Hello,

We run drone stations on the roofs of industrial sites, for inspection and mapping. We need a multirotor drone that hovers for hours on our powered tether, lets go of it in flight and carries on by battery. We expect to take 100 a year.

On the tether it has to carry 3 kg of our customers' equipment up to 100 m. The cable brings 400 V DC, with data on the same two conductors, and pulls with up to 60 N. On battery, with only its own camera, we want 25 minutes. The changeover must not restart anything. The 400 V must never be parted under load, and the dropped cable end must come down gently. The crew must also be able to free the tether by hand.

The aircraft should weigh 6 kg with battery and camera. Our station takes 1,600 mm across the turning propellers and 420 mm in height. Its landing deck has three guide cones, equally spaced on a circle of 810 mm. If one motor stops, the aircraft must still come down under control.

The camera must give daylight and thermal pictures. It should turn at least 150° to each side, look straight down for mapping, and look 25° above the horizon for the undersides of pipe bridges. It works in rain and in air of up to 40 °C.

We aim at 20,000 euros for each aircraft, and no more than 5,000 euros for all tooling together. The maker we have in mind builds light aircraft and camera equipment. It has machining, composites, sheet metal, plastics forming, moulding, several kinds of printing and an electronics line, and it buys castings, springs and catalogue parts outside.

Please tell us what you would build, and where it falls short.

Regards

**Design reasoning**

**What the aircraft has to lift**

The frame chosen in decision 3 brings my mass estimate to 6.9 kg, so I size for that. The worst steady case is a tethered hover: (6.9 + 3) × 9.81 + 60 = 157 N. Without the tether's pull it is 97 N. In landing, one leg may take the whole 97 N.

**1. Six rotors, so that one may stop**

Four rotors are lighter, but with one stopped they cannot hold the aircraft level. Eight add two motors, controllers and arms to a tight mass. With six, the controller balances the aircraft on four, but can't also hold its heading: as neighbours turn opposite ways, tilting it then turns it too. On the tether each then needs 157 / 4 = 39 N. A motor gives about 48 N at its 1.3 N m peak, for ten seconds. The tether is gone in 14 mm / 8 mm/s = 1.75 s, and 97 / 4 = 24 N is less than each rotor's normal tethered load.

**2. Large propellers that overlap**

Hover power falls as the propeller grows, so I use 500 mm. On a motor circle of 900 mm, neighbouring motors stand 450 mm apart and the discs overlap by 50 mm. Neighbours therefore run 31 mm apart in height. One motor mount does both: it is turned over on every second arm.

- A flat ring with 20 mm between the tips measures 1,540 mm. It fits, but leaves 30 mm a side in the station and makes each arm 70 mm longer.
- Propellers of 430 mm on the same circle clear each other, but need 500 / 430 = 1.16 times the power.

At 26 N a rotor moves air at 7.5 m/s, which is 195 W in theory and 280 to 325 W in practice. At 4,400 rpm that is 0.6 to 0.7 N m. The direct-drive motor is rated at 0.8 N m and runs on two 696 bearings.

**3. A frame from stock metal and printed nylon**

Carbon tube and plate would be lighter. The price decides for stock aluminium, which is sawn and laser-cut without tools.

- The arm tube is 7075, 20.637 mm with a 0.9 mm wall. Full thrust gives 48 N × 192 mm / 264 mm³ = 35 MPa at the collar, and a landing on one leg 97 N × 147 mm / 264 mm³ = 54 MPa.
- The tube is bonded 58 mm deep into the hub. A collar closes the hub's slit nose on it.
- The hub is sintered PA12 in four segments. A moulded ring would use up the tooling money.
- A 1.21 mm belly plate and a 0.91 mm deck are tied by two nylon beams. These carry battery, tether and payload to the hub. A 6 × 2 mm flange keeps each sloping edge from buckling sideways.

**4. Legs under the motors**

The cones stand 405 mm from the centre. Legs from the hub's rim would splay by about 40° and bend at each landing. Under every second motor they lean 9° and meet the cones within 5 mm. With 97 N on one foot, 15 N acts across the leg: 15 N × 193 mm / 97 mm³ = 30 MPa where the tube leaves its sleeve. At its lowest, the camera clears the ground by 119 mm.

**5. Two supplies that are always connected**

The loaded hover takes about 2.3 kW. Two 1,500 W modules turn 400 V into 25 V, and the tether carries 2,300 / 0.97 / 400 = 5.9 A through a 10 A plug. Converter and battery each feed the bus through an ideal diode. A changeover switch would leave a gap in the supply; the diodes leave none.

The battery holds 21.6 V × 20 Ah = 432 Wh. Free hover takes about 0.7 kW, so 80 % of it lasts 30 minutes.

The modules lose 3 %, about 70 W. Two fans blow through a duct from belly to belly, so none of that air enters the hub. I estimate 0.37 K/W for the sink, or 26 K above the air.

**6. One slider that lets go in order**

A single connector for pull and power would load its contacts. Here a hook bears the 60 N and a separate plug carries the current. A steel plate on a slider holds both, and also the door of a parachute tied to the hook.

| Travel | What happens |
|---|---|
| 0.5 mm | a switch shuts the converter off |
| 6.3 mm | the plug is thrown out |
| 8 mm | the door opens |
| 10.5 mm | the hook falls |

Friction on both faces of the hook's finger is 2 × 0.35 × 60 = 42 N, and the return spring adds about 12 N. The servo is rated at 105 N. Its rod only pushes, so a knob moves the slider without it.

**7. A direct-drive camera head**

Geared servos would bring play into the picture, so both axes have frameless motors. Reaching 120°/s in 0.1 s takes under 0.01 N m on either axis. Pan has 0.1 N m rated, tilt 0.03 N m. A brass back balances the ball, so tilt needs no brake. Pan runs on two 6803 bearings, tilt on two 688. The leads twist inside the hollow pan shaft, and stops just beyond ±170° protect them; a slip ring would cost more. Four rubber mounts isolate the head.

**8. Leads**

Phase and lamp leads run inside the arm tubes, and a foam plug closes each tube's inner end. Heavy leads have plugs at the distribution board. The arming button has two poles on two leads, so one broken lead cannot stop the rotors.

**Bought**

Motors, propellers, controllers, battery, converter modules, fans, servo, socket, hook, parachute, camera cores, flight controller, computer, radio, tether modem, sensors, bearings and fasteners.

**How the pieces are made, at 100 a year**

- Sintered PA12: hub, beams, duct, fan box, leg sleeves, camera skins, release housing, door, plug. Ribs and bosses cost no tool; holes need 0.3 mm of play.
- Laser-cut: belly, deck, cooling plates, slider plate, foam seals, pan shield. The battery tray is also folded, so its bends need a radius.
- Milled: collars, motor mounts, yoke plates and pan cap in aluminium; the carriage in acetal.
- Turned: pan shaft and housing, trunnions, bushes, spacers, propeller plates, knob, sleeve, spring posts, brass back.
- Sawn: arm and leg tubes, heat bridge, and the heat sink, whose fins are then skived.
- Vacuum-formed polycarbonate: cover, with draft on its notches.
- Moulded EPDM: feet, in one small mould. Printed resin: lamp lenses. Wire: springs, wound outside. Boards: reflowed and varnished.

**Assembly and service**

1. Set the inserts and join the hub segments; fit controllers and sockets.
2. Build each arm with its motor, and with its leg where it has one; bond it in and tighten the collar.
3. Equip the belly with duct, converter, beams, release and camera; screw it on from below.
4. Fit the distribution board, then the equipped deck.
5. Lower the battery in its tray, then fit gasket, cover and propellers.

Twelve screws free the cover and four the battery tray. Hook, plug and parachute are loaded from below while a finger holds the knob back.

**Check against the brief**

- 6 kg: missed. About 6.9 kg, partly the price of aluminium. Carbon can't save the whole 0.9 kg, as tubes, belly and deck weigh only about 0.6 kg; the battery would have to shrink too, which costs flight time. Can you accept 6.9 kg?
- Hours on the tether, 3 kg payload, 60 N pull, 100 m: to be tested. Torque is 0.7 of 0.8 N m on average; the payload hangs 107 mm ahead of the centre, which brings the nose rotor to about 0.75.
- 25 minutes: about 30 by the sum above; to be tested.
- 1,600 mm across: met, 1,400 mm. 420 mm high: met, 363 mm.
- Landing cones: met on the radius, 450 − 282 × tan 9° = 405 mm. Two feet stand 5 mm to the side: do your cones take that in? If not, those two legs must lean straight toward the centre.
- One motor out: to be tested; on the tether it depends on a prompt release. The flight controller must give up the heading; whether the aircraft still comes down under control must be simulated first.
- No restart, 400 V parted without load, release by hand: provided for; to be tested. The knob has an M5 shank, so that a hand can free the tether under its full pull too: (42 + 12) N × 10.5 mm / 6.4 mm³ = 89 MPa. An M3 shank, with 1.3 mm³, would see over 400 MPa and bend.
- Data over the tether: a power-line modem takes them off the 400 V; to be tested.
- Gentle fall of the cable end: to be tested, once its speed is worked out from your cable's weight per metre. The dropped plug stays live until your station cuts the 400 V, so it must do that at release.
- Daylight and thermal pictures: met, with a camera for each.
- Pan 150°: met, 170°. Straight down: met, 90°.
- 25° up: partly missed. Tilt reaches 30°, but the aircraft itself stands in the picture: the nose arm and its propeller above about 14° straight ahead, the side propellers above about 16° and the hub above about 20° to the sides. To see up to 25° past the nose propeller, the camera must hang 580 × tan 25° − 155 = 115 mm lower, on legs 50 mm longer and set steeper to meet the cones: 363 + 50 = 413 mm still fits the station, and 119 + 50 − 115 = 54 mm stays clear under the camera. Aimed at 25°, it would still have the propeller in the picture's upper half, and a tether leaning toward the nose could touch it, so the limit on the tether's angle, below, must then be tighter. Or is a clear view up to 14°, from farther off, enough for you?
- Rain: to be tested. The motors are open and drain; the arm seals are only lightly squeezed, and must be cut larger than 22 mm if they leak.
- 40 °C: to be tested; the heat of the closed hub and of the loaded motors must be worked out before.
- Price and tooling: not costed. Stock aluminium, sintered nylon and a formed cover serve them.

Three more weak spots. With the tether more than about 45° off the aircraft's axis the hook can wedge in its slot, so an aircraft blown out that far must return over its tether before release. With a motor out there is no time for that, so the flight controller must always keep the tether within 24° of the axis, as far as the hook leans freely in its slot. The model has no sensor for this angle yet: it must be derived from position and lean, or measured. This costs reach: 100 m of tether leave about 100 m × sin 24° = 41 m to each side, and less in wind. Tests must confirm the limit. The propeller tips pass only 4 mm outside the cover's lip in plan. Tolerances and the arms' give must be summed; if they use that up, the cover must shrink. The camera's rubber mounts stand 0.4 mm from the rim of its hood, and touch it when the camera sways further, so the rim must be cut back beside them.

The knob and the limit on the tether's angle must both be tried before the aircraft flies on your tether. Weight, upward view and the lean of those two legs wait for your answers: the model that follows has neither a smaller battery nor a lower camera.

design.py (build123d, millimetres) builds the pieces and their assembly, and ends with product, the parts list, where each made piece names the folder of its shop programs. Its other words: bodies: what moves as one, the first standing still; joins: how the copies of a body hold; joints: a tree, each at 0 in the pose drawn; stops: copies that meet at the end of a range; followers: pushed along until they touch; springs: their two ends; cables: drawn only; order: each copy with the way it comes from, and how far; show: about six seconds of the product at work; yearly: how many are made in a year; spec: the ratings, loads, sizes and flows of such a product; drives: what moves each axis; tools: tool points with their payload; balances: it walks, flies, swims or balances. Part 1 of 5:

FILE: design.py
"""Hybrid tethered and free-flight hexacopter with a pan and tilt camera and an in-flight tether release."""

import math
from functools import cache

from build123d import *


# Rotor layout. An arm's frame stands on its motor's axis, at the height of the tube, with x outward.
MOTOR_CIRCLE = 450
ARM_Z = 270
SIDE_HEADING = 24  # the four side arms lie this far off the cross axis
# bearing of the motor, heading of the tube, carries a leg, angle of the parked blade
ARMS = [(270, 270, False, 39), (330, -SIDE_HEADING, True, -42), (30, SIDE_HEADING, False, 21),
        (90, 90, True, 70), (150, 180 - SIDE_HEADING, False, -28), (210, 180 + SIDE_HEADING, True, 3)]

# Screw holes. Machine screws in metal get thread-locker, except the cover's; the joins don't list it
M3_CLEAR, M25_CLEAR, M2_CLEAR = 3.4, 2.9, 2.4
M3_LOOSE, M3_SLOT = 4.2, (5.6, 3.6)  # where a sheet meets sintered nylon, which scatters and grows with heat
TAPPING_PILOT, SMALL_PILOT = 2.3, 1.7  # for ST2.9 and ST2.2 in nylon
INSERT_D, INSERT_L, INSERT_HOLE_L = 4, 5, 6.5
INSERT_FLANGE = (6, 0.6)  # under a wide hole the insert has a flange, so that the screw clamps metal on metal
CLINCH_HOLE = 4.2
LEAD_IN = 0.5
TIGHT, BONDED, PRINTED = 0.006, 0.05, 0.3  # interference of a bearing's seat; play of a bonded ring; play in a sintered hole
PIN_D, PIN_HOLE, PIN_WALL = 2, 1.95, 0.4  # hole of a pressed ISO 2338 pin; wall of an ISO 8752 spring pin

HUB_HALF = 39
HUB_APOTHEM = 198
WAIST_X, WAIST_R = 136, 220
FLANGE, WALL, WEB = 1.7, 1.2, 1.4
WALL_BACK = 22  # from the rim to the closed wall
WALL_CORNERS = [(114, 0), (114, 45), (130, 85), (130, 128), (47.2, 176), (0, 176)]
COLLAR_BACK = 192  # from a motor's axis to its collar
HORN_HALF = 14.5
HORN_END, HORN_SIDE = 64, 72  # length of the taper
HORN_BLEND_END, HORN_BLEND_SIDE = 45, 70
# windows in a horn's gusset (from the collar, above the tube, length, height, slope), in its flanges and in the level rib
END_GUSSET, SIDE_GUSSET = [(-42, 19, 15, 7, -14), (-58, 21, 11, 9, 0)], [(-46, 21, 16, 7, -14), (-64, 22, 11, 9, 0), (-79, 22, 9, 8, 0)]
END_FLANGE, SIDE_FLANGE, FLANGE_WINDOW = [(-46, -13), (-46, 13)], [(-60, -10), (-58, 15)], 9
SHELF_WINDOWS = [(33, 191, 11, 100), (146, 90, 9, 55), (140, 136, 5, 20), (129, 52, 7, 0)]
WAIST_RIB_Y, WAIST_BOSS_D, WAIST_BOSS_END = 77, 13, 153
WAIST_BEAD = (5, 3.2)  # width and thickness of the flanges' rim, which carries the side arms' bending round the waist
GROOVE_W, GROOVE_H = 0.8, 0.4  # of a seam that only shows
SOCKET_OD, SOCKET_BORE, SOCKET_DEPTH = 24, 21, 58  # the tube is bonded in over the whole depth
WIRE_BORE, SOCKET_SHOULDER = 17, 1.6  # the tube stops on this shoulder
LOCATOR_BACK, LOCATOR_SEAT, LOCATOR_TIP = 26, 21, 9  # screw that clocks the tube; its blunt end stays clear of the wires
RIM_SCREWS = [(0, 189), (93, 161), (144, 97), (124, 0)]
BOSS_D, BOSS_H = 8.5, 8
BAY_W, BAY_H, BAY_FRONT, BAY_FLOOR, BAY_SHIFT, RIB = 60, 46, 6.5, 1.5, -2.5, 3.5
SEAM, SEAM_RIB = BAY_SHIFT + BAY_W / 2 + RIB, 2.4  # along a straight face, from its middle
LUG_BACK, LAP_H, LAP_T = 29, 8, 4  # lugs inside the wall
DECK_LUG_OFF = 11
HANGER_D, HANGER_PLAY = 11, 0.8  # lug under which a beam hangs, and the play of its bush
PORT_D, PORT_Z = 12, 18
COOLER_T, COOLER_W, COOLER_H, COOLER_STUDS = 1.21, 59, 50, 49

# Cover
COVER_R, COVER_H, COVER_T = 193, 53, 0.8  # cover and gasket shed rain; no cooling air enters the hub
CROWN_R, SHOULDER_R = 500, 64
COVER_WAIST, COVER_SLOPE, COVER_BLEND = 128, 41, 20
COVER_LIP, NOTCH_R, NOTCH_DRAFT, NOTCH_FLARE = 3, 6, 8, 20
GASKET_T, GASKET_FREE, GASKET_W, GASKET_STOP_D = 1, 1.5, 17, 7  # collars on the hub set the squeeze
COVER_HOLE, COVER_INSERT_L = 5.2, 6  # the inserts stand up through the cover and take the screws' force

# Arms
TUBE_D, TUBE_WALL = 20.637, 0.9
BAND_AT, BAND_L, BAND_T = -102, 26, 0.25
COLLAR_D, COLLAR_W, COLLAR_LUG, COLLAR_LUG_W, COLLAR_SCREW, COLLAR_SEAT = 32, 8, 18.5, 14, 14.8, 4
SLIT, COLLAR_SLIT, COLLAR_CBORE_D = 1.6, 2.5, 5
MOUNT_D, MOUNT_HOLE = 47, 22
MOUNT_OUT, MOUNT_IN = 19, 12  # the plate's two faces, from the tube's axis
CLAMP_X, CLAMP_HALF, CLAMP_BLEND = (-55, -29), 12, 3.5
TUBE_END, TUBE_HOLE = -32, 3.2
EAR_TOP, EAR_HALF, EAR_SCREWS, EAR_Z = 21, 6, (-48.5, -35.5), 16.5
MOUNT_LOCATOR, MOUNT_BORE = -43, TUBE_D + 0.05
MOUNT_CBORE_D, MOUNT_CBORE_H = 6, 3
LEAD_SLOT, LEAD_BUSH_BORE = (-21, 11, 8.5), 7  # place, length, width
LEAD_BUSH_X = LEAD_SLOT[0] + (LEAD_SLOT[1] - LEAD_SLOT[2]) / 2
MOUNT_POCKET_R, MOUNT_POCKET_W, MOUNT_POCKET_ARC, MOUNT_POCKET_H = 17.25, 9.6, 34, 6
TUBE_L = COLLAR_BACK + SOCKET_DEPTH + TUBE_END
ARM_SEAL_D, ARM_SEAL_T, ARM_SEAL_IN, LEAD_GRIP = 22, 4, 5, 0.2  # a foam plug, pushed so far into each tube's inner end, keeps rain out of the hub
PHASE_D, LAMP_LEAD_D, LAMP_LEAD_Z = 3, 0.8, -5.5

# Rotor motors and propellers
MOTOR_D, MOTOR_BASE_H, BELL_SHOULDER, BELL_TOP, MOTOR_H = 55, 12, 41, 49, 53
MOTOR_PCD, MOTOR_THREAD = 35, 5
STATOR_D, STATOR_Z, STATOR_WINDING, BELL_WALL = 50, (19, 31), 3, 0.6
MOTOR_SHAFT, MOTOR_BEARINGS = 6, (3, 35)
MOTOR_BEARING = (6, 15, 5, 8.9)  # 696: bore, outside, width, inner ring
PROP_HUB_D, PROP_HUB_H, PROP_PILOT, PROP_SCREWS = 32, 7, 4, 12
PROP_PLATE_D, PROP_PLATE_T, PROP_PLATE_BORE = 22, 2, 4.1
# radius, chord, lead of the chord's middle, blade angle, thickness, rise
BLADE = [(9, 22, 0, 0, 5.6, 0), (24, 21, 0, 6, 5.4, 0), (42, 24, 0, 16, 4.6, 0), (62, 38, 1, 19, 4, 0.2), (86, 47, 1, 16.5, 3.8, 0.5),
         (120, 46, 1, 12, 3.2, 1), (160, 41, 0, 9, 2.6, 1.6), (200, 33, -1, 7.5, 2, 2.5), (228, 25, -2, 6.5, 1.6, 3.3),
         (242, 19, -3, 6, 1.3, 3.7), (250, 11, -5, 6, 1, 4)]

# Legs. A leg's frame stands under the middle of the motor mount, with z up the leg.
LEG_LEAN = 9
LEG_D, LEG_WALL, LEG_TOP, LEG_L = 14.287, 0.7, -42, 233
SLEEVE_D, SLEEVE_L, SLEEVE_FLANGE_D, SLEEVE_SEAT = 28, 92, 45, 7
LEG_PIN_Z, SLEEVE_HOLLOW, SLEEVE_WALL, SLEEVE_CHANNEL = -49, 17, 1.7, 76
SLEEVE_DRAIN_D, SLEEVE_DRAIN_L, LAMP_DRAIN_ANGLE, FOOT_DRAIN_D = 2.5, 7, 32, 4  # rain that runs through the motor leaves by the sleeve's and the foot's underside
LEG_BUSH_D, LEG_BUSH_BORE, LEG_BUSH_FLANGE = 5, 3.2, (7.4, 1)  # takes a motor screw's force past the nylon
LAMP_Z, LAMP_L, LAMP_FLAT, LAMP_RISE, LENS_T = -58, 62, 9, 7.5, 1.2
LAMP_BOARD = (52, 13, 0.8)
FOOT_D, FOOT_SOLE_D, FOOT_NECK_D, FOOT_SHOULDER, FOOT_TOP, FOOT_FIN, FOOT_GRIP = 32, 27, 20, 20, 38, 22, 0.6

# Camera. Its frame stands where the pan and tilt axes meet, and it looks along -y.
CAMERA_Y, CAMERA_Z = -120, 163
BALL_R, BALL_HALF, BALL_WALL, BALL_SPLIT = 40, 22.5, 1.5, -12
YOKE_IN, YOKE_T, YOKE_R, YOKE_BOSS_D, YOKE_BOSS_END = 23.5, 2.5, 31, 28, 35.5
HEAD_Z = (44, 65)
YOKE_SCREWS = [(-19, 50), (19, 50)]
CHEEK_SCREWS = [(-20, 60), (20, 60), (-20, -8), (20, -8)]
CHEEK_WALL, CHEEK_SEAT, CHEEK_PAD, CHEEK_PAD_H = 1.2, 2.5, (33, 40), 1.7
BALL_SEAMS, HEAD_SEAMS = (BALL_SPLIT, -6), (49, 54)
# across, up, window diameter, front of the bezel, lens barrel diameter, length of the sensor
WINDOWS = [(0, 8.5, 40, -32, 36, 36), (-9.6, -23, 16, -29, 14, 33), (9.6, -23, 16, -29, 14, 33)]
WINDOW_T, BEZEL = 1.5, 1.4
FACE_SCREWS = [(-16.5, 24), (16.5, 24), (0, -33)]
RING_OD, RING_ID, RING_DROP = 92, 84, 4
HOOD_WALL, HOOD_RIM_D, SHIELD_T = 1, 89, 0.75  # the ring rises as a hood, and a shield under the pan cap closes it
HOOD_SEAL_T, HOOD_SEAL_FREE = 3, 4  # soft foam, which lets the camera ride on its dampers

# Inside the camera
SENSOR_BACK = 6
SENSOR_SCREWS = [(0, 1), (0, 16), (-9.6, -23), (9.6, -23)]
TRUNNION_D, TRUNNION_BORE, TRUNNION_SHOULDER_D, TRUNNION_FLANGE_D, TRUNNION_FLANGE_T = 8, 5, 10, 20, 1.6
TRUNNION_X, TRUNNION_PAD, TRUNNION_SPIGOT = 18.9, 11, 3
TRUNNION_SCREWS, TRUNNION_SEAT = [(0, -7.5), (0, 7.5)], 8.02  # both seats are reamed in one pass
BACK_Y, BACK_D, BACK_T, BACK_SCREWS = 32, 32, 4, [(-12.5, 0), (12.5, 0)]  # the brass back balances the ball about its tilt axis
PROCESSOR, PROCESSOR_SCREWS = (18, 22, 9), [(0, -7), (0, 7)]
BALL_LEAD_X, BALL_LEAD_W = 14.1, 3.2
YOKE_DOWELS, DOWEL_L, DOWEL_DEPTH = [(-12, 59.5), (12, 59.5)], 8, 6.5  # the holes are blind, and end short of the shaft screws' bosses
TILT_BEARING, TILT_BEARING_X = (8, 16, 5, 10.6), 24.3  # 688
TILT_SEAT, TILT_FLOAT = 16.02, 0.5  # the motor's bearing is bonded in; the encoder's slides, and a shim keeps it off the shoulder
TILT_STATOR_D, TILT_STATOR_X, TILT_ROTOR_D = 25, 30, 13.5
YOKE_WINDOW = (53, 12)  # height, diameter
YOKE_POCKET, YOKE_POCKET_AT, YOKE_POCKET_H = (54, 18), 35.5, 1.7  # size, height over the axis, depth
YOKE_ARC_R, YOKE_ARC_W, YOKE_ARC = 22, 12, 84  # a second, curved pocket under the boss
YOKE_NOTCH, READER_FOOT, SMALL_LEAD_IN, SHOULDER = 6.4, 3, 0.3, 1  # a bearing rests on a shoulder this wide
PAN_BEARING, PAN_BEARINGS_Z = (17, 26, 5, 19.9), (71.5, 97.5)  # 6803
PAN_BORE, PAN_SPIGOT_D, PAN_FLANGE_D, PAN_FLANGE_T, PAN_SHOULDER_D, PAN_TOP = 12.1, 15, 38, 2.5, 19.5, 108
PAN_FLANGE_PCD = 29
ANVIL_WAY = 16  # through the head's floor an anvil of 15 backs the pan shaft while its bearings are pressed on; the ball hides it
CIRCLIP_GROOVE, CLIP_SPACER_T = (16.2, 1.1), 1  # DIN 471, 17 x 1
PAN_STATOR_D, PAN_STACK, PAN_STATOR_Z, PAN_GAP_D, PAN_WINDING = 40, 8, 82, 25.5, 3.6
PAN_HOUSING_Z, PAN_HOUSING_D, PAN_RIM_D, PAN_RIM_Z, PAN_CAP_PCD = (71, 96.5), 43, 50, 87, 45
PAN_CAP_Z, PAN_CAP_D, PAN_CAP_HUB_D, PAN_CAP_ARM = (95, 99), 55, 32, 10
PAN_CAP_RECESS, PAN_CAP_THREAD = PAN_RIM_D + 0.1, 6.5
PAN_LEAD_HOLE = (-18.2, 0, 4.1)  # x, y, diameter
PAN_RANGE, TILT_RANGE = 170, (-30, 90)  # hard stops a degree or two beyond keep a hand from twisting the leads off
PAN_STOP_R, PAN_STOP_W, PAN_LOBE_W = 37, 6, 8
TILT_STOP_R, TILT_STOP_D, TILT_STOP_H, TILT_GROOVE_W, TILT_GROOVE_H = 22, 4, 2.3, 4.8, 1.8
PAN_ROTOR_Z, SHAFT_BUSH, CAP_BUSH = 80, (10, 12), (3, 4)
PAN_RING_Z, PAN_RING_D, READER_X, READER_SCREWS = 105, 24, 20, 14
DAMPER_D, DAMPER_H, DAMPER_PITCH, RING_FLANGE = 12, 25, 72, 2
GIMBAL_BOARD, GIMBAL_PITCH, GIMBAL_POST, GIMBAL_HOLE = (54, 54, 1.6), 45, 12, 12
GIMBAL_PLUGS = {"supply": (-9, 22), "control": (9, 22), "pan motor": (-22, 6), "pan encoder": (22, 0), "tilt motor": (-22, -8), "tilt encoder": (0, -22),
                "gyro": (22.5, -12)}

BELLY_T, BELLY_TOP, BELLY_END = 1.21, ARM_Z - HUB_HALF, 56
BELLY_UNDER = BELLY_TOP - BELLY_T
BELLY_BREAK = 0.3  # chamfer on the rim's lower edge, which the hands meet
DECK_T, DECK_UNDER = 0.91, 303
DECK_TOP = DECK_UNDER + DECK_T
DECK_WINDOWS = [*((x, y, 54, 34) for x in (-88, 88) for y in (-106, 106)), (-80, -55, 28, 28), (-83, 59, 46, 46), (89, -45, 36, 74), (89, 41, 36, 82),
                *((side * x, *window) for side in (-1, 1) for x, *window in ((43, -143, 40, 32), (31, 149, 50, 26), (75, 138, 22, 14), (79, -137, 18, 14))),
                (0, -88, 40, 16), (0, -140, 20, 24), (-80, 7, 42, 44)]  # the last is for the converter's plug and the fingers that push it in

# Two beams join belly and deck into one girder, which carries battery, tether and payload to the hub; left is -1, right 1
BEAM_X, BEAM_WEB, BEAM_BEAD = 56.5, 1.2, (2.8, 2)
BEAM_CAP = (6, 2)  # width and upright depth of the flange that keeps each sloping edge from buckling sideways
BEAM_FRONT, BEAM_REAR, BEAM_KNEE = -100, {-1: 68, 1: 80}, (103, 276)  # along these it reaches the deck; it falls away under the leads
BEAM_WINDOWS, BEAM_WINDOW_D, BEAM_WINDOW_Z = (-84, -34, 15), 36, 269
BEAM_FEET, BEAM_INNER_FEET = (-107, 95), {-1: (-2, 40), 1: (-14, 39.5)}  # the inner feet stand beside the release's screws
PAYLOAD_FEET = (-130, -84)  # four free M3 inserts round the camera's opening take a payload's bracket

# Bought electronics: middle, then length, width and height
ESC = (37, 31, 11)
COMPUTER_AT, COMPUTER, COMPUTER_EARS, COMPUTER_POST = (-2, -37), (87, 50, 24), (97, 38), 12
COMPUTER_STRIP, COMPUTER_FAN, COMPUTER_FAN_R, COMPUTER_SCREWS = 10, (-12, 0), 11.5, [(-38.5, 0), (27, 20)]
RADIO_AT, RADIO, RADIO_EARS, RADIO_FINS = (10, 113), (35, 28, 14), 45, 8
ANTENNA_Y, ANTENNA = 92, (10, 50, 0.6)  # two, stuck upright inside the nylon wall
LIDAR_AT, LIDAR, LIDAR_EARS, LIDAR_LENS, LIDAR_PITCH = (-94, -108.5), (22, 40, 22), 50, 15, 17
LANDING_AT, LANDING, LANDING_EARS, LANDING_LENS = (0, 153), (26, 26, 17), 36, 22
ALTIMETER_AT, ALTIMETER, ALTIMETER_SCREWS = (66, 124), (31, 40, 21), 28
GROMMET_HOLE, GROMMET_BORE, GROMMET_D, GROMMET_GROOVE, GROMMET_LIP = 6, 4, 9, 1.5, 1.5
EAR_POST, EAR_T = 6, 1.6  # clinched standoffs and the ears on them
AUTOPILOT_AT, AUTOPILOT, AUTOPILOT_PAD = (0, -88), (68, 44, 16), 3
RECEIVER_AT, RECEIVER, RECEIVER_SCREWS, BRACKET_H = (0, -140), (50, 14), 30, 10  # in the nose, far from the heavy currents in the tail
MODEM_AT, MODEM, MODEM_SCREWS = (-80, -55), (36, 60, 12), 44

# Battery and tray
BATTERY_AT, BATTERY, BATTERY_EDGE, BATTERY_Z = (5.5, 16), (88, 138, 82), 3, 266  # six cells of 86 x 126 x 11 with foam between, 9 for the protection board on top, 10 for the tabs
TRAY_T, TRAY_BEND, TRAY_GAP, TRAY_FLANGE, TRAY_SCREWS = 0.76, 1.5, 0.5, 16, (113, 90)
TRAY_END = (78, 18)  # width and height of the walls that hold the battery fore and aft; the straps turn over their bends
TRAY_WELL = (95, (-62, 128))  # the deck's opening, which also lets a hand reach both heavy plugs
STRAP_W, STRAP_T, STRAP_PITCH, STRAP_LAP = 20, 1.2, 48, 100

# Tether converter
CONVERTER_AT = (-85, 7)
SINK, SINK_POSTS = (53, 149, 1.5), (46, 66)  # it stands on metal posts
SINK_FINS, SINK_FIN, SINK_PITCH, SINK_FIN_H, SINK_FIN_L = 17, 0.3, 2.2, 20, 134
DUCT, DUCT_WALL = (37, 143), 1  # inside; it keeps the fans' air on the fins and out of the hub
DUCT_RIM, DUCT_SEAL_T, DUCT_SEAL_FREE = 2.2, 1, 1.5
DUCT_INLET, DUCT_OUTLET = (34, 46), (36, 16)  # windows in the belly
DUCT_OUTLET_PITCH = DUCT[1] - DUCT_OUTLET[1]
MODULE, MODULE_PITCH, MODULE_GAP, GAP_PAD = (23, 63, 7), 66, 1, 1.3  # the board presses each module 0.3 into its pad
# x, y and diameter of +IN, -IN, +OUT, -OUT, -OUT, +OUT and ON, which runs the module while it is tied to -OUT
MODULE_PINS, PIN_PLAY = [(-7, -29, 1), (7, -29, 1), *((5.5 * (k - 1.5), 28.5, 2) for k in range(4)), (0, 23, 1)], 0.3
CONVERTER_BOARD = (53, 153, 1.6)
CONVERTER_PLUGS = {"tether": (18, -69.5), "modem": (15.5, -26), "output": (18, 0), "interlock": (14, 26)}
FAN_BOX, FAN_BOX_WALL, FAN_BOX_SCREWS, FAN_PITCH = (58, 167), 1.4, (28, 154), 57
FAN_S, FAN_T, FAN_HOLES, FAN_BORE, FAN_HUB = 50, 10, 40, 47.2, 25
FAN_LEAD = (0, -77.5)

# Distribution board
POWER_AT, POWER_BOARD, POWER_SCREWS, POWER_POST = (0, 130), (104, 78, 1.6), (94, 64), 22
POWER_PLUGS = {"battery": (17, -17), "converter": (-17, -17), "charger": (25.5, 16.5), "arming A": (-25.3, -4.5), "arming B": (-17.5, -4.5),
               300: (46.5, -18), 0: (46.5, 0), 60: (46.5, 18), 240: (-46.5, -18), 180: (-46.5, 0), 120: (-46.5, 18),
               "autopilot A": (-22.5, 18.2), "autopilot B": (-22.5, 25.8), "servo": (16.5, 18.5), "fans": (16.5, 25.5),
               **{name: (-10.5 + 9 * k, 23) for k, name in enumerate(("payload", "gimbal", "computer"))},
               **{name: (-18 + 9 * k, 35) for k, name in enumerate(("lamp 210", "modem", "lamp 90", "radio", "lamp 330"))}}
BRIDGE_AT, BRIDGE, BRIDGE_WALL, BRIDGE_PAD = (0, 133.5), (70, 9.525, 19.05), 0.8, 2  # leads the board's heat into the belly plate
PLUGGED = {"QS8": 45, "XT60": 28}  # height of a mated pair with its solder cups and cover; a lead bends only above it

# Tether release. Its frame stands under the belly plate; the slider moves along x and the door lies toward +y.
RELEASE_AT = (33, 40)
HOUSING, HOUSING_R, HOUSING_EDGE, HOUSING_WALL = (136, 94, 28), 8, 3, 2
HOUSING_SCREWS = [(x, y) for x in (-63, 63) for y in (-41, 0)]
HUMP_Y, HUMP_H, HUMP_WALL = 4.5, 22, 1.3
HUMP_RIBS, HUMP_ARCH = (-53, 26.6, 44, 53), (18, -2, 10, 20)  # along x; the arch's x, z, width and height
FLOOR_POCKETS = [((-58, -29), (-34, -6.6)), ((-58, -32), (-7, 2)), ((-50, -12), (-42, -34)), ((-6, 20), (-34, -16)), ((46, 64), (-34, -16)), ((28, 58), (-5, 4))]
TRENCH_Y, LEDGE_Z, STROKE, SLIDE_GAP = (-42, 4), -21.5, 14, 0.25
LINE_Y, HOOK_X, PLUG_X = -25, -14, 33  # the hook and the plug hang on one line
PLATE_T, SLIDER_X, SLIDER_Y = 1.52, (-4, 45), (-42, -8)
PLATE_TOP = LEDGE_Z + PLATE_T
# The plug is let go after 6.3 mm of the stroke, the door after 8, and the hook, which bears the tether, last, after 10.5
FINGER_TIP, DOOR_FINGER_TIP, HOOK_FINGER_W, DOOR_FINGER_Y = -23, -19, 6, (-1, 3)
KEYHOLE_D, KEYHOLE_NECK, KEYHOLE_AT = 17.5, 9.6, 7
PLATE_SCREWS = [(x, y) for x in (12, 38) for y in (-38.5, -11.5)]
CARRIAGE_TOP, CARRIAGE_STEP, CARRIAGE_POCKET, CARRIAGE_CORNER = -0.4, -11, (6, 42), 4
POST_AT, ANCHOR_X, SPRING_Z, SPRING_OD, SPRING_WIRE = (-8, -38), -56, -6, 5.5, 0.7
POST_D, POST_HEAD_D, POST_SHANK = 4, 6, (3.05, 7)
KNOB_X, KNOB_Z, KNOB_D, KNOB_L, KNOB_SHANK, KNOB_SLEEVE_D, KNOB_SLEEVE_L = 1, -14, 10, 7, 14, 8, 7
SERVO_X, SERVO_Y, SERVO_Z, SERVO_W, SERVO_H, ROD_D, SERVO_LUG = (-58, -12), -22, -8, 22, 14, 6, -61.5
POST_HOLE, PLATE_THREAD, KNOB_THREAD, KNOB_SLEEVE_BORE = 3, 7.2, 8.5, 5.2  # the knob's shank is M5, so that it can free a loaded hook
SERVO_LEAD = (-35, -2)
DOOR_EDGE, TAB_EDGE, DOOR_TOP, DOOR_GAP = 3.5, -3.6, -24.8, 0.5
DOOR_SWING, DOOR_SPRING_FREE = 95, 185  # the springs hold the door on its heels, hanging clear of the altimeter's view
HEEL_AT, HEEL_R = 4.6, 0.9
HINGE_Y, HINGE_Z, HINGE_X, KNUCKLE_R, HINGE_LUG = 51, -24.5, 40, 3, (7, 11)
DOOR_WIRE, DOOR_COIL_R, DOOR_COILS, DOOR_COIL_PITCH, DOOR_LEG, KEEPER_HOLE = 0.5, 2.2, 9, 0.6, 13, 1.6
HOOK_W, HOOK_L, HOOK_T, HOOK_BAR = 28, 66, 3, 3.5
HOOK_THROAT, HOOK_MOUTH, HOOK_COLLAR, COLLAR_DROP = (6, 30), (10.6, 35), (13, 40), 5  # the flare lets the hook lean 24 degrees with the tether
COLLAR_RIM, COLLAR_RECESS, PLUG_COLLAR_D = 1.2, 3, 26
PLUG_D, PLUG_HEAD_D, PLUG_NECK_D, PLUG_TOP, PLUG_FOOT, CONTACT_D, CONTACT_TOP = 20, 16, 9, -14, -46, 11, -3
SOCKET_EARS, SOCKET_TOP, PLUG_LIFT, POTTING = 28, 21, 1.7, (16, 4)  # the plug goes in so much further than it hangs; its lead is potted in a cup
# The socket's contacts sit on a sprung plunger, which throws the plug out. Only the housing guides the plug
PLUNGER_D, PLUNGER_L, PLUNGER_STROKE, PLUNGER_SPRING = 12.4, 6, 8, (10, 0.8, 15)  # spring: outside, wire, fitted length of 35 free
# The door's finger holds a switch pressed; 0.5 mm into the stroke it shuts the converter off, so that the plug parts without load
INTERLOCK, INTERLOCK_Y, INTERLOCK_PIN_D, INTERLOCK_GAP, INTERLOCK_STROKE = (6.5, 13.3, 5.3), -3.4, 1.8, 1, 1.3
PACK_PLAY = 3


# ---------------------------------------------------------------- frames and features

LOW = (Align.CENTER, Align.CENTER, Align.MIN)
CUT = Mode.SUBTRACT
ALONG_X = Plane.YZ  # features drawn in it take (y, z) and run along x
ALONG_Y = Plane.ZX  # features drawn in it take (z, x) and run along y


def polar(radius, angle):
    return radius * math.cos(math.radians(angle)), radius * math.sin(math.radians(angle))


def grid(pitch, at=(0, 0)):
    """Two or four points about a middle."""
    return list(dict.fromkeys((at[0] + i * pitch[0] / 2, at[1] + j * pitch[1] / 2) for i in (-1, 1) for j in (-1, 1)))


def fourfold(points):
    """Points of one quarter, mirrored about both axes."""
    return list(dict.fromkeys((sx * x, sy * y) for sx, sy in ((1, 1), (-1, 1), (-1, -1), (1, -1)) for x, y in points))


def fourfold_outline(points):
    """The closed outline whose first quarter runs through the points, from the x axis toward the y axis."""
    half = [*points, *((-x, y) for x, y in reversed(points))]
    return [p for p in (*half, *((-x, -y) for x, y in half)) if p[0] and p[1]]


def block(x, y, z, mode=Mode.ADD):
    """A box between three pairs of coordinates."""
    with Locations((min(x), min(y), min(z))):
        Box(*(abs(b - a) for a, b in (x, y, z)), align=Align.MIN, mode=mode)


def posts(d, z, at=((0, 0),), mode=Mode.ADD):
    """Cylinders between two heights."""
    with Locations(*[(*p, min(z)) for p in at]):
        Cylinder(d / 2, abs(z[1] - z[0]), align=LOW, mode=mode)


def slab(size, z, radius, at=(0, 0), mode=Mode.ADD):
    """A box with rounded upright edges, between two heights."""
    with BuildSketch(Plane((*at, min(z)))) as plan:
        RectangleRounded(*size[:2], radius)
    extrude(plan.sketch, abs(z[1] - z[0]), mode=mode)


def holes(d, z, at=((0, 0),)):
    posts(d, z, at, CUT)


def lead_in(d, z, way, at=((0, 0),), size=LEAD_IN):
    """The chamfer at the mouth of a bore that opens upward (way 1) or downward (way -1)."""
    radii = (d / 2, d / 2 + size)[::way]
    with Locations(*[(*p, z - way * size / 2) for p in at]):
        Cone(*radii, size, mode=CUT)


def blind_thread(d, pitch, z, way, depth, at, run_out=3):
    """Tapped holes that open upward (way 1) or downward (way -1); the core hole is so many pitches deeper."""
    holes(d, (z, z - way * depth), at)
    holes(d - pitch, (z, z - way * (depth + run_out * pitch)), at)


def section(points, plane=Plane.XZ):
    """A closed section, by default as (radius, height) for a revolve about z."""
    with BuildSketch(plane) as sketch:
        with BuildLine():
            Polyline(*points, close=True)
        make_face()
    return sketch.sketch


def turned(profile):
    """The section of a solid turned piece, from its (diameter, height) corners."""
    return section([(0, profile[0][1]), *((d / 2, z) for d, z in profile), (0, profile[-1][1])])


def rounded_triangle(size):
    with BuildSketch() as sketch:
        RegularPolygon(size, 3)
        fillet(sketch.vertices(), size / 4)
    return sketch.sketch


def arm_frame(bearing, heading, z=ARM_Z):
    return Location((*polar(MOTOR_CIRCLE, bearing), z), (0, 0, heading))


def face_frame(bearing):
    """On the hub's rim in the middle of one of its six faces, with y outward."""
    return Location((*polar(HUB_APOTHEM if bearing % 180 else WAIST_X, bearing), 0), (0, 0, bearing - 90))


END_HORN = arm_frame(90, 90, 0) * Pos(-COLLAR_BACK, 0, 0)
SIDE_HORN = arm_frame(30, SIDE_HEADING, 0) * Pos(-COLLAR_BACK, 0, 0)
STRAIGHT_FACE, WAIST_FACE = face_frame(60), face_frame(0)
HORNS = [(END_HORN, HORN_END, END_GUSSET, END_FLANGE), (SIDE_HORN, HORN_SIDE, SIDE_GUSSET, SIDE_FLANGE)]
BAYS = [STRAIGHT_FACE * Pos(BAY_SHIFT, 0, 0), WAIST_FACE]
WAIST_CENTRES = [(WAIST_X + WAIST_R, 0), (-WAIST_X - WAIST_R, 0)]
PORT_WALL = Vector(WALL_CORNERS[2]) - Vector(WALL_CORNERS[1])
PORT = Plane((Vector(WALL_CORNERS[1]) + PORT_WALL * 0.42), x_dir=PORT_WALL, z_dir=(PORT_WALL.Y, -PORT_WALL.X, 0)).location  # z outward, y up
LEG = Pos(0, 0, MOUNT_IN) * Rot(0, LEG_LEAN, 0)
MOTOR_SCREWS = [polar(MOTOR_PCD / 2, a) for a in (45, 135, 225, 315)]
MOUNT_PEGS = [polar(MOTOR_PCD / 2, a) for a in (0, 90, 270)]
PROP_HOLES = [(0, -PROP_SCREWS / 2), (0, PROP_SCREWS / 2)]


def on_face(x, y):
    return tuple((STRAIGHT_FACE * Pos(x, y, 0)).position)[:2]


LAP_SCREW = on_face(SEAM, -LUG_BACK)
DECK_SCREWS = [on_face(SEAM - DECK_LUG_OFF, -LUG_BACK), on_face(SEAM + DECK_LUG_OFF, -LUG_BACK), (0, HUB_APOTHEM - LUG_BACK), (WAIST_X - LUG_BACK, 0)]
BEAM_END = (BEAM_X, (HUB_APOTHEM - LUG_BACK - BEAM_X * math.cos(math.radians(60))) / math.sin(math.radians(60)))


# ---------------------------------------------------------------- hub

def hub_plan():
    """The hub from above: a hexagon with two hollow sides, blended into six horns."""
    with BuildSketch() as plan:
        RegularPolygon(HUB_APOTHEM, 6, major_radius=False, rotation=30)
        with Locations(*WAIST_CENTRES):
            Circle(WAIST_R, mode=CUT)
        with Locations(*[arm_frame(b, h, 0) * Pos(-COLLAR_BACK - COLLAR_W, 0, 0) for b, h, *_ in ARMS]):
            Rectangle(HORN_SIDE, 2 * HORN_HALF, align=(Align.MAX, Align.CENTER))
        roots = lambda: plan.vertices().filter_by(lambda v: math.hypot(v.X, v.Y) < HUB_APOTHEM + 35)
        ends, sides = [v for v in roots() if abs(v.X) < 50], [tuple(v) for v in roots() if abs(v.X) > 50]
        fillet(ends, HORN_BLEND_END)
        fillet([v for v in plan.vertices() if any((Vector(v) - s).length < 0.01 for s in sides)], HORN_BLEND_SIDE)
    return plan.sketch


def wall_plan(inset=0.0):
    with BuildSketch() as plan:
        Polygon(*fourfold_outline(WALL_CORNERS), align=None)
        if inset:
            offset(amount=-inset, kind=Kind.INTERSECTION)
    return plan.sketch


def horn_taper(length, inside):
    """What lies outside a horn's flanges, or outside the pocket between them."""
    half = HUB_HALF - FLANGE * inside
    with BuildPart() as taper:
        with BuildSketch(Plane.XZ):
            with BuildLine():
                middle = (-(length + COLLAR_W) / 2, half - 7)
                if inside:
                    Spline((-length, half), middle, (-22, 18), (-16, 0), tangents=((1, -0.1), (0, -1)))
                else:
                    ThreePointArc((-length, half), middle, (-COLLAR_W, HORN_HALF))
                    Line((-COLLAR_W, HORN_HALF), (-COLLAR_W, 0))
                Polyline((-16 if inside else -COLLAR_W, 0), (10, 0), (10, 50), (-length, 50), (-length, half))
            make_face()
            mirror(about=Plane.XZ)
        extrude(amount=62, both=True)
        if not inside:
            revolve(section([(-COLLAR_W, HORN_HALF + 1), (0, HORN_HALF + 1), (0, 48), (-33, 48)]), Axis.X)  # blend to the round collar
    return taper.part


def horn_ribs():
    """The socket, its upright gusset and the boss of the locating screw."""
    with BuildPart() as ribs:
        block((-100, 0), (-WEB / 2, WEB / 2), (-HUB_HALF, HUB_HALF))
        posts(BOSS_D, (-HUB_HALF, 0), [(-LOCATOR_BACK, 0)])
        with Locations(ALONG_X):
            posts(SOCKET_OD, (-105, 0))
    return ribs.part


def horn_openings(gusset, flange):
    """The tube's bore, the slit under the collar, and the windows in gusset and flanges."""
    with BuildPart() as openings:
        with Locations(ALONG_X):
            posts(SOCKET_BORE, (-SOCKET_DEPTH, 0))
            posts(WIRE_BORE, (-105, 0))
            posts(SOCKET_BORE, (-105, -SOCKET_DEPTH - SOCKET_SHOULDER))
            with Locations((0, 0, -LEAD_IN / 2)):
                Cone(SOCKET_BORE / 2, SOCKET_BORE / 2 + LEAD_IN, LEAD_IN)
        block((-COLLAR_W, 0), (-SLIT / 2, SLIT / 2), (-SOCKET_OD, SOCKET_OD))
        for d, end in ((TUBE_HOLE, 0), (INSERT_D, INSERT_HOLE_L - LOCATOR_SEAT), (6, -LOCATOR_SEAT)):
            posts(d, (-HUB_HALF, end), [(-LOCATOR_BACK, 0)])
        with BuildSketch(Plane.XZ):
            for x, z, length, height, slope in gusset:
                for side in (-1, 1):
                    with Locations((x, side * z)):
                        SlotOverall(length, height, rotation=side * slope)
        extrude(amount=WEB, both=True)
        for side in (-1, 1):
            with BuildSketch(Plane.XY.offset(side * 26)):
                with Locations(*flange):
                    add(rounded_triangle(FLANGE_WINDOW))
            extrude(amount=side * HUB_HALF)
    return openings.part


def bay_walls():
    with BuildPart() as bay:
        block((-BAY_W / 2, BAY_W / 2), (-WALL_BACK - 1, -BAY_FRONT), (-BAY_H / 2 - WALL, BAY_H / 2 + WALL))
        for side in (-1, 1):
            block((side * BAY_W / 2, side * (BAY_W / 2 + RIB)), (-WALL_BACK - 1, 10), (-HUB_HALF, HUB_HALF))
    return bay.part


def bay_room():
    with BuildPart() as room:  # holds a motor controller
        block((WALL - RIB - BAY_W / 2, BAY_W / 2), (-WALL_BACK - 4, -BAY_FRONT - BAY_FLOOR), (-BAY_H / 2, BAY_H / 2))
        block((-ESC[0] / 2 - 0.5, ESC[0] / 2 + 0.5), (-WALL_BACK, 0), (-ESC[1] / 2 - 0.5, ESC[1] / 2 + 0.5))
        with Locations(ALONG_Y):
            posts(M3_CLEAR, (-WALL_BACK, 0), [(0, -COOLER_STUDS / 2), (0, COOLER_STUDS / 2)])
    return room.part


def hub_shelf():
    """The level rib between the bays and the sockets."""
    with BuildPart() as shelf:
        with BuildSketch():
            add(hub_plan())
            with Locations(*BAYS):
                Rectangle(BAY_W + RIB, 60, mode=CUT)
            for x, y, size, turn in SHELF_WINDOWS:
                with Locations(Location((x, y, 0), (0, 0, turn))):
                    add(rounded_triangle(size), mode=CUT)
        extrude(amount=WEB / 2, both=True)
    return shelf.part


def wall_lug(d, *bores):
    """Carries the deck or the end of a beam; each bore is a diameter and a depth."""
    with BuildPart() as lug:
        posts(d, (-BOSS_H, 0))
        block((-d / 2, d / 2), (0, LUG_BACK - WALL_BACK - 0.5), (-BOSS_H, 0))
        for bore, depth in bores:
            holes(bore, (-depth, 0))
    return lug.part


def horn_seam():
    """The line along the underside of the nose and tail horns."""
    with BuildPart() as seam:
        add(Pos(0, 0, GROOVE_H) * horn_taper(HORN_END, False))
        block((-BELLY_END, -COLLAR_W - 2), (-GROOVE_W / 2, GROOVE_W / 2), (-50, 0), Mode.INTERSECT)
    return seam.part


@cache
def hub_quarter():
    """A quarter of the ring, from the tail horn round to the waist."""
    with BuildPart() as bosses:
        for side in (-1, 1):
            posts(2 * (WAIST_R + WAIST_BEAD[0]), (side * (HUB_HALF - WAIST_BEAD[1]), side * HUB_HALF), WAIST_CENTRES[:1])
            posts(BOSS_D, (side * (HUB_HALF - BOSS_H), side * HUB_HALF), RIM_SCREWS)
        with Locations(STRAIGHT_FACE):
            block((SEAM, SEAM + SEAM_RIB), (-WALL_BACK - 1, 10), (-HUB_HALF, HUB_HALF))
        block((WALL_CORNERS[0][0], WAIST_BOSS_END), (WAIST_RIB_Y - WALL / 2, WAIST_RIB_Y + WALL / 2), (-HUB_HALF, HUB_HALF))
    with BuildPart() as waist_boss:
        with Locations(ALONG_X):
            posts(WAIST_BOSS_D, (WALL_CORNERS[0][0], WAIST_BOSS_END), [(WAIST_RIB_Y, 0)])
        extrude(wall_plan(WALL / 2), HUB_HALF, both=True, mode=CUT)
    with BuildPart() as pockets:
        block((-20, 260), (-20, 280), (FLANGE - HUB_HALF, HUB_HALF - FLANGE))
        extrude(wall_plan(), HUB_HALF, both=True, mode=CUT)
        add([horn * horn_taper(length, True) for horn, length, *_ in HORNS], mode=CUT)
        add([bosses.part, hub_shelf(), *(horn * horn_ribs() for horn, *_ in HORNS), *(bay * bay_walls() for bay in BAYS)], mode=CUT)
    with BuildPart() as ports:
        for face, inward in ((-HUB_HALF, 1), (HUB_HALF + GASKET_T, -1)):
            posts(INSERT_D, (face, face + inward * INSERT_HOLE_L), RIM_SCREWS)
        with Locations(PORT):
            posts(PORT_D + PRINTED, (-4, 1), [(0, PORT_Z)])
        with Locations(ALONG_X):
            posts(WAIST_BOSS_D - 2 * WALL, (WALL_CORNERS[0][0], WAIST_BOSS_END - WALL), [(WAIST_RIB_Y, 0)])
        block((-30, 0), (-30, 290), (-50, 50))
        block((-30, 270), (-30, 0), (-50, 50))
    with BuildPart() as tapers:
        add([horn * horn_taper(length, False) for horn, length, *_ in HORNS])
        extrude(Plane.XY.offset(HUB_HALF - FLANGE) * cover_plan(), 2 * FLANGE, dir=(0, 0, 1), mode=CUT)  # the gasket's land stays level out to the cover's rim
    with BuildPart() as hub:
        extrude(hub_plan(), HUB_HALF, both=True)
        block((-20, 260), (-20, 280), (-50, 50), Mode.INTERSECT)
        extrude(wall_plan(WALL), 50, both=True, mode=CUT)
        add(tapers.part, mode=CUT)
        with Locations(*[horn * ALONG_X.location for horn, *_ in HORNS]):
            posts(SOCKET_OD, (-COLLAR_W, 0))  # nose under the collar
        posts(GASKET_STOP_D, (HUB_HALF - 1, HUB_HALF + GASKET_T), RIM_SCREWS)
        add([Location((*at, DECK_UNDER - ARM_Z), (0, 0, turn)) * wall_lug(BOSS_D, (INSERT_D, INSERT_HOLE_L)) for at, turn in zip(DECK_SCREWS, (-30, -30, 0, -90))])
        hanger = wall_lug(HANGER_D, (LEG_BUSH_D + HANGER_PLAY, BOSS_H), (LEG_BUSH_FLANGE[0] + HANGER_PLAY, BOSS_H - SLEEVE_SEAT + LEG_BUSH_FLANGE[1]))
        add(Location((*BEAM_END, 2 * BOSS_H - HUB_HALF), (0, 0, -30)) * hanger)
        add([pockets.part, END_HORN * horn_seam()], mode=CUT)
        add(waist_boss.part)
        add([ports.part, *(horn * horn_openings(*windows) for horn, _, *windows in HORNS), *(bay * bay_room() for bay in BAYS)], mode=CUT)
    return hub.part


def seam_side(side):
    """All that lies on one side of the seam, with the tongue or its groove."""
    with BuildPart() as room:
        block((SEAM, side * 300), (-300, 300), (-50, 50))
        if side > 0:
            block((SEAM - 2.2, SEAM), (-15.2, -10.8), (-50, 30.2))
        else:
            block((SEAM - 2, SEAM), (-15, -11), (-50, 30), CUT)
    return STRAIGHT_FACE * room.part


def lap(side, height, hole):
    """One of the two lugs that overlap at a seam."""
    with BuildPart() as lug:
        block((SEAM - 6, SEAM + 6), (-LUG_BACK - 5, -WALL_BACK - WALL - 0.3), height)
        block((SEAM, SEAM + side * 6), (-LUG_BACK, -WALL_BACK - 0.5), height)
        holes(hole, (height[1] - INSERT_HOLE_L, height[1]), [(SEAM, -LUG_BACK)])
    return STRAIGHT_FACE * lug.part


def make_hub_end():
    """Nose or tail segment: one horn and two straight faces."""
    with BuildPart() as hub:
        add(hub_quarter().cut(seam_side(1)).fuse(lap(-1, (LAP_H - HUB_HALF, LAP_H + LAP_T - HUB_HALF), M3_CLEAR)))
        mirror(about=Plane.YZ)
    return hub.part


def make_hub_side():
    """Left or right segment: two horns and the waist between them."""
    with BuildPart() as hub:
        add(hub_quarter().cut(seam_side(-1)).fuse(lap(1, (-HUB_HALF, LAP_H - HUB_HALF), INSERT_D)))
        mirror(about=Plane.XZ)
    return hub.part


def make_cooling_plate():
    with BuildPart() as plate:
        with BuildSketch():
            RectangleRounded(COOLER_W, COOLER_H, 2)
            with GridLocations(COOLER_STUDS, 0, 2, 1):
                Circle(3 / 2, mode=CUT)
        extrude(amount=COOLER_T)
    return plate.part


# ---------------------------------------------------------------- cover

def cover_plan(inset=0.0):
    with BuildSketch() as plan:
        Circle(COVER_R + COVER_LIP - inset)
        with Locations(*WAIST_CENTRES):
            Circle(WAIST_X + WAIST_R - COVER_WAIST - COVER_LIP + inset, mode=CUT)
        fillet(plan.vertices().filter_by(lambda v: abs(v.Y) > 50), 22 - inset)
    return plan.sketch


def notch_plan(radius):
    """A round notch about a screw, which widens toward the rim."""
    near = Vector(polar(radius, 90 + NOTCH_FLARE))
    far = near + Vector(polar(16, NOTCH_FLARE))
    with BuildSketch() as plan:
        with BuildLine():
            ThreePointArc(near, (-radius, 0), (near.X, -near.Y))
            Polyline((near.X, -near.Y), (far.X, -far.Y), far, near)
        make_face()
    return plan.sketch


def dome(inset=0.0):
    """The cover's skin, or the skin so far inside it: a crown and a shoulder, two sloping waists and twelve notches."""
    below, span = COVER_H - CROWN_R, math.hypot(COVER_R, CROWN_R - COVER_H)
    turn = math.atan2(COVER_R, -below) - math.acos(((CROWN_R - SHOULDER_R) ** 2 + span**2 - SHOULDER_R**2) / (2 * (CROWN_R - SHOULDER_R) * span))
    on_ray = lambda r: (r * math.sin(turn), below + r * math.cos(turn))
    centre, knee = on_ray(CROWN_R - SHOULDER_R), on_ray(CROWN_R - inset)
    foot = (centre[0] + math.sqrt((SHOULDER_R - inset) ** 2 - centre[1] ** 2), 0)
    waist = WAIST_X + WAIST_R - COVER_WAIST + inset / math.sin(math.radians(COVER_SLOPE))
    with BuildPart() as skin:
        with BuildSketch(Plane.YZ):
            with BuildLine():
                RadiusArc((0, COVER_H - inset), knee, CROWN_R - inset)
                RadiusArc(knee, foot, SHOULDER_R - inset)
                Polyline(foot, (0, 0), (0, COVER_H - inset))
            make_face()
        revolve(axis=Axis.Z)
        for (x, y), seam in zip(WAIST_CENTRES, (0, 180)):
            with Locations(Location((x, y, 0), (0, 0, seam))):
                Cone(waist, waist + COVER_H / math.tan(math.radians(COVER_SLOPE)), COVER_H, align=LOW, mode=CUT)
        fillet([edge for face in skin.faces().filter_by(GeomType.CONE) for edge in face.edges() if (edge @ 0.5).Z > 1], COVER_BLEND - inset)
        with BuildSketch():
            for x, y in fourfold(RIM_SCREWS):
                outward = math.degrees(math.atan2(-y, math.copysign(WAIST_X + WAIST_R, x) - x) if abs(x) > 100 else math.atan2(y, x))
                with Locations(Location((x, y, 0), (0, 0, outward))):
                    add(notch_plan(NOTCH_R + inset))
        extrude(amount=COVER_H, taper=-NOTCH_DRAFT, mode=CUT)
    return skin.part


def make_cover():
    with BuildPart() as cover:
        add(dome())
        extrude(cover_plan(), COVER_T)
        add(dome(COVER_T), mode=CUT)
        holes(COVER_HOLE, (0, COVER_T), fourfold(RIM_SCREWS))
    return cover.part

def make_gasket():
    with BuildPart() as gasket:  # at its free thickness; the cover squeezes it by a third
        extrude(cover_plan(0.5), GASKET_FREE)
        extrude(cover_plan(GASKET_W), GASKET_FREE, mode=CUT)
        holes(GASKET_STOP_D + 0.5, (0, GASKET_FREE), fourfold(RIM_SCREWS))
    return gasket.part


# ---------------------------------------------------------------- arms

TUBE_HOLES = (-COLLAR_BACK - LOCATOR_BACK, MOUNT_LOCATOR)


def make_arm_tube():
    with BuildPart() as tube:
        with BuildSketch(ALONG_X.offset(TUBE_END)):
            Circle(TUBE_D / 2)
            Circle(TUBE_D / 2 - TUBE_WALL, mode=CUT)
        extrude(amount=-TUBE_L)
        for x, top in zip(TUBE_HOLES, (TUBE_D, 0)):  # for the locating screws; under the clamp's slit the wall stays shut
            holes(TUBE_HOLE, (-TUBE_D, top), [(x, 0)])
    return tube.part


def arm_seal(lamp):
    """At its free size, with y up. It is slid over the wires, and a drop of silicone fills the gap between them."""
    with BuildPart() as seal:
        with BuildSketch():
            Circle(ARM_SEAL_D / 2)
            with PolarLocations(PHASE_D / math.sqrt(3), 3, 90):
                Circle((PHASE_D - LEAD_GRIP) / 2, mode=CUT)
            Circle(PHASE_D / 2, mode=CUT)
            if lamp:
                with Locations((0, LAMP_LEAD_Z)):
                    Circle(LAMP_LEAD_D, mode=CUT)
        extrude(amount=ARM_SEAL_T)
    return seal.part


def make_arm_seal():
    return arm_seal(False)


def make_leg_arm_seal():
    return arm_seal(True)


def make_arm_band():
    with BuildPart() as band:
        with BuildSketch(ALONG_X):
            Circle(TUBE_D / 2 + BAND_T)
            Circle((TUBE_D + BONDED) / 2, mode=CUT)
        extrude(amount=BAND_L / 2, both=True)
    return band.part


def collar_plan():
    with BuildSketch() as plan:
        Circle(COLLAR_D / 2)
        with Locations((0, -COLLAR_LUG / 2)):
            RectangleRounded(COLLAR_LUG_W, COLLAR_LUG, 1.5)
        fillet(plan.vertices().filter_by(lambda v: abs(math.hypot(v.X, v.Y) - COLLAR_D / 2) < 0.01 and v.Y < -5), 2.5)
    return plan.sketch


def make_collar():
    with BuildPart() as collar:
        extrude(collar_plan(), COLLAR_W)
        holes(SOCKET_OD, (0, COLLAR_W))
        lead_in(SOCKET_OD, COLLAR_W, 1)
        block((-COLLAR_SLIT / 2, COLLAR_SLIT / 2), (-COLLAR_D, 0), (0, COLLAR_W), CUT)
        with Locations(ALONG_X):
            screw = [(-COLLAR_SCREW, COLLAR_W / 2)]
            holes(2.5, (-COLLAR_D, 0), screw)
            holes(M25_CLEAR, (0, COLLAR_D), screw)
            holes(COLLAR_CBORE_D, (COLLAR_SEAT, COLLAR_D), screw)
    return collar.part


def mount_plan():
    with BuildSketch() as plan:
        Circle(MOUNT_D / 2)
        Rectangle(-CLAMP_X[0], 2 * CLAMP_HALF, align=(Align.MAX, Align.CENTER))
        fillet(plan.vertices().filter_by(lambda v: CLAMP_X[1] < v.X < 0), 7)
    return plan.sketch


def clamp_plan():
    """The clamp from its end, as (y, z): square on the plate's side, round on the ears' side."""
    with BuildSketch() as plan:
        Circle(CLAMP_HALF)
        Rectangle(2 * CLAMP_HALF, MOUNT_OUT, align=(Align.CENTER, Align.MAX))
        Rectangle(2 * EAR_HALF, EAR_TOP, align=(Align.CENTER, Align.MIN))
        fillet(plan.vertices().filter_by(lambda v: 1 < v.Y < CLAMP_HALF), CLAMP_BLEND)
    return plan.sketch


def mount_pockets():
    with BuildLine() as middle:
        CenterArc((0, 0), MOUNT_POCKET_R, -MOUNT_POCKET_ARC / 2, MOUNT_POCKET_ARC)
    with BuildSketch() as pockets:
        for turn in (0, 90, 180, 270):
            SlotArc(middle.edge().rotate(Axis.Z, turn), MOUNT_POCKET_W)
    return pockets.sketch


def lead_slot():
    with BuildSketch() as slot:  # way of the motor's leads
        with Locations((LEAD_SLOT[0], 0)):
            SlotOverall(*LEAD_SLOT[1:])
    return slot.sketch


def make_motor_mount():
    """Plate under the tube on the plain arms; turned over on the leg arms, so that neighbouring rotors run one above the other."""
    with BuildPart() as mount:
        extrude(Plane.XY.offset(-MOUNT_OUT) * mount_plan(), MOUNT_OUT - MOUNT_IN)
        extrude(ALONG_X.offset(CLAMP_X[0]) * clamp_plan(), CLAMP_X[1] - CLAMP_X[0], dir=(1, 0, 0))
        through = (-MOUNT_OUT, -MOUNT_IN)
        holes(MOUNT_HOLE, through)
        holes(M3_CLEAR, through, MOTOR_SCREWS + MOUNT_PEGS)
        holes(MOUNT_CBORE_D, (-MOUNT_OUT, MOUNT_CBORE_H - MOUNT_OUT), MOTOR_SCREWS)
        extrude(Plane.XY.offset(-MOUNT_IN) * mount_pockets(), -MOUNT_POCKET_H, mode=CUT)
        extrude(Plane.XY.offset(-MOUNT_OUT) * lead_slot(), MOUNT_OUT - MOUNT_IN, mode=CUT)
        with Locations(ALONG_X):
            holes(MOUNT_BORE, (CLAMP_X[0], TUBE_END))
            lead_in(MOUNT_BORE, CLAMP_X[0], -1)
            holes(WIRE_BORE, CLAMP_X)
        block(CLAMP_X, (-SLIT / 2, SLIT / 2), (0, EAR_TOP), CUT)
        with Locations(ALONG_Y):
            holes(3, (-EAR_HALF, 0), [(EAR_Z, x) for x in EAR_SCREWS])
            holes(M3_CLEAR, (0, EAR_HALF), [(EAR_Z, x) for x in EAR_SCREWS])
        holes(3, (-MOUNT_OUT, 0), [(MOUNT_LOCATOR, 0)])
    return mount.part


def make_motor_base():
    with BuildPart() as base:
        r = MOTOR_D / 2
        revolve(section([(7.5, 0), (r - 3, 0), (r - 0.5, 3), (r - 0.5, MOTOR_BASE_H), (r - 2, MOTOR_BASE_H), (r - 2, MOTOR_THREAD), (9.5, MOTOR_THREAD),
                         (9.5, MOTOR_BEARINGS[1] + 5), (7.5, MOTOR_BEARINGS[1] + 5)]), Axis.Z)
        for angle in (45, 135, 225, 315):  # drain and cooling slots
            with BuildSketch(Plane(Rot(0, 0, angle) * ALONG_X.offset(r - 9).location)):
                with Locations((0, 8)):
                    SlotOverall(27, 4.5)
            extrude(amount=10, mode=CUT)
        block((-r, -15), (-4, 4), (0, MOTOR_BASE_H - 0.6), CUT)  # the leads leave here
        holes(3, (0, MOTOR_THREAD), MOTOR_SCREWS)
    return base.part


def make_motor_stator():
    low, top = STATOR_Z
    with BuildPart() as stator:
        revolve(section([(9.5, low), (11, low - STATOR_WINDING), (21, low - STATOR_WINDING), (22, low), (STATOR_D / 2, low), (STATOR_D / 2, top), (22, top),
                         (21, top + STATOR_WINDING), (14, top + STATOR_WINDING), (13, top), (9.5, top)]), Axis.Z)
        with Locations((0, 0, top)):
            with PolarLocations(19, 12, 15):
                Box(13, 3, 30, mode=CUT)
    return stator.part


def make_motor_bell():
    with BuildPart() as bell:
        r, skirt, magnets = MOTOR_D / 2, MOTOR_D / 2 - BELL_WALL, STATOR_D / 2 + 0.3
        revolve(section([(0, 0.5), (MOTOR_SHAFT / 2, 0.5), (MOTOR_SHAFT / 2, 45), (19.5, 47), (r - 3, BELL_SHOULDER + 3), (skirt, BELL_SHOULDER - 1), (skirt, STATOR_Z[1]),
                         (magnets, STATOR_Z[1]), (magnets, STATOR_Z[0]), (skirt, STATOR_Z[0]), (skirt, MOTOR_BASE_H + 0.5),
                         (r, MOTOR_BASE_H + 0.5), (r, BELL_SHOULDER), (r - 2, BELL_SHOULDER + 4), (r - 7, BELL_TOP - 0.5), (12, BELL_TOP), (12, MOTOR_H - 2), (14, MOTOR_H - 2),
                         (14, MOTOR_H), (PROP_PILOT / 2, MOTOR_H), (PROP_PILOT / 2, MOTOR_H + PROP_HUB_H + 1), (0, MOTOR_H + PROP_HUB_H + 1)]), Axis.Z)
        with BuildSketch(Plane.XY.offset(BELL_SHOULDER - 2)):  # five air windows
            with PolarLocations(0, 5):
                Polygon((15, -4), (r + 1, -13), (r + 1, 13), (15, 4), align=None)
        extrude(amount=BELL_TOP - BELL_SHOULDER + 2, mode=CUT)
        holes(3, (MOTOR_H - 10, MOTOR_H), PROP_HOLES)
    return bell.part


@cache
def propeller():
    """Two cambered blades that turn anticlockwise, seen from above."""
    with BuildPart() as blade:
        for radius, chord, lead, angle, thick, rise in BLADE:
            camber = 0.035 * chord * min(angle / 12, 1)
            with BuildSketch(Plane((radius, lead, PROP_HUB_H / 2 + rise), x_dir=(0, *polar(1, angle)), z_dir=(1, 0, 0))):
                with BuildLine():
                    for side in (1, -1):
                        Spline(*[(chord * u, camber * (1 - 4 * u * u) + side * thick * v) for u, v in ((-0.5, 0), (-0.2, 0.33), (0.15, 0.5), (0.42, 0.3), (0.5, 0))])
                make_face()
        loft()
    with BuildPart() as prop:
        posts(PROP_HUB_D, (0, PROP_HUB_H))
        with PolarLocations(0, 2):
            add(blade.part)
        holes(PROP_PILOT + 0.05, (0, PROP_HUB_H))
        holes(3.2, (0, PROP_HUB_H), PROP_HOLES)
    return prop.part


def make_propeller_ccw():
    with BuildPart() as prop:
        add(propeller())
    return prop.part


def make_propeller_cw():
    with BuildPart() as prop:
        add(mirror(propeller(), Plane.XZ, mode=Mode.PRIVATE))
    return prop.part


def make_propeller_plate():
    with BuildPart() as plate:
        posts(PROP_PLATE_D, (0, PROP_PLATE_T))
        chamfer(plate.edges().sort_by(Axis.Z)[-1], LEAD_IN)
        holes(PROP_PLATE_BORE, (0, PROP_PLATE_T))
        holes(M3_CLEAR, (0, PROP_PLATE_T), PROP_HOLES)
    return plate.part


# ---------------------------------------------------------------- legs

CHANNEL_R = ((LEG_D + PRINTED) / 2 + SLEEVE_WALL, SLEEVE_D / 2 - SLEEVE_WALL)
SLEEVE_DRAINS = [polar(sum(CHANNEL_R) / 2, a) for a in (180, -LAMP_DRAIN_ANGLE, LAMP_DRAIN_ANGLE)]


def sleeve_hollow():
    """The flange is a shell with six bosses, and a channel runs down beside the tube."""
    inside, floor = SLEEVE_FLANGE_D / 2 - SLEEVE_WALL, SLEEVE_WALL - SLEEVE_L + 2
    near, far = CHANNEL_R
    with BuildPart() as hollow:
        revolve(section([(0, MOUNT_IN), (inside, MOUNT_IN), (inside, 1.8), (SLEEVE_D / 2 - 3.5, -11), (0, -11)]), Axis.Z)
        holes(LEG_BUSH_FLANGE[0] + 2 * SLEEVE_WALL, (-11, MOUNT_IN), MOTOR_SCREWS)
        holes(7, (-11, MOUNT_IN), MOUNT_PEGS[1:])
    with BuildPart() as channel:
        revolve(Rot(0, 0, 180 - SLEEVE_CHANNEL / 2) * section([(near, floor), (far, floor), (far, LEG_TOP + 14), (near, LEG_TOP + 18)]), Axis.Z, SLEEVE_CHANNEL)
    return [hollow.part, LEG * channel.part]
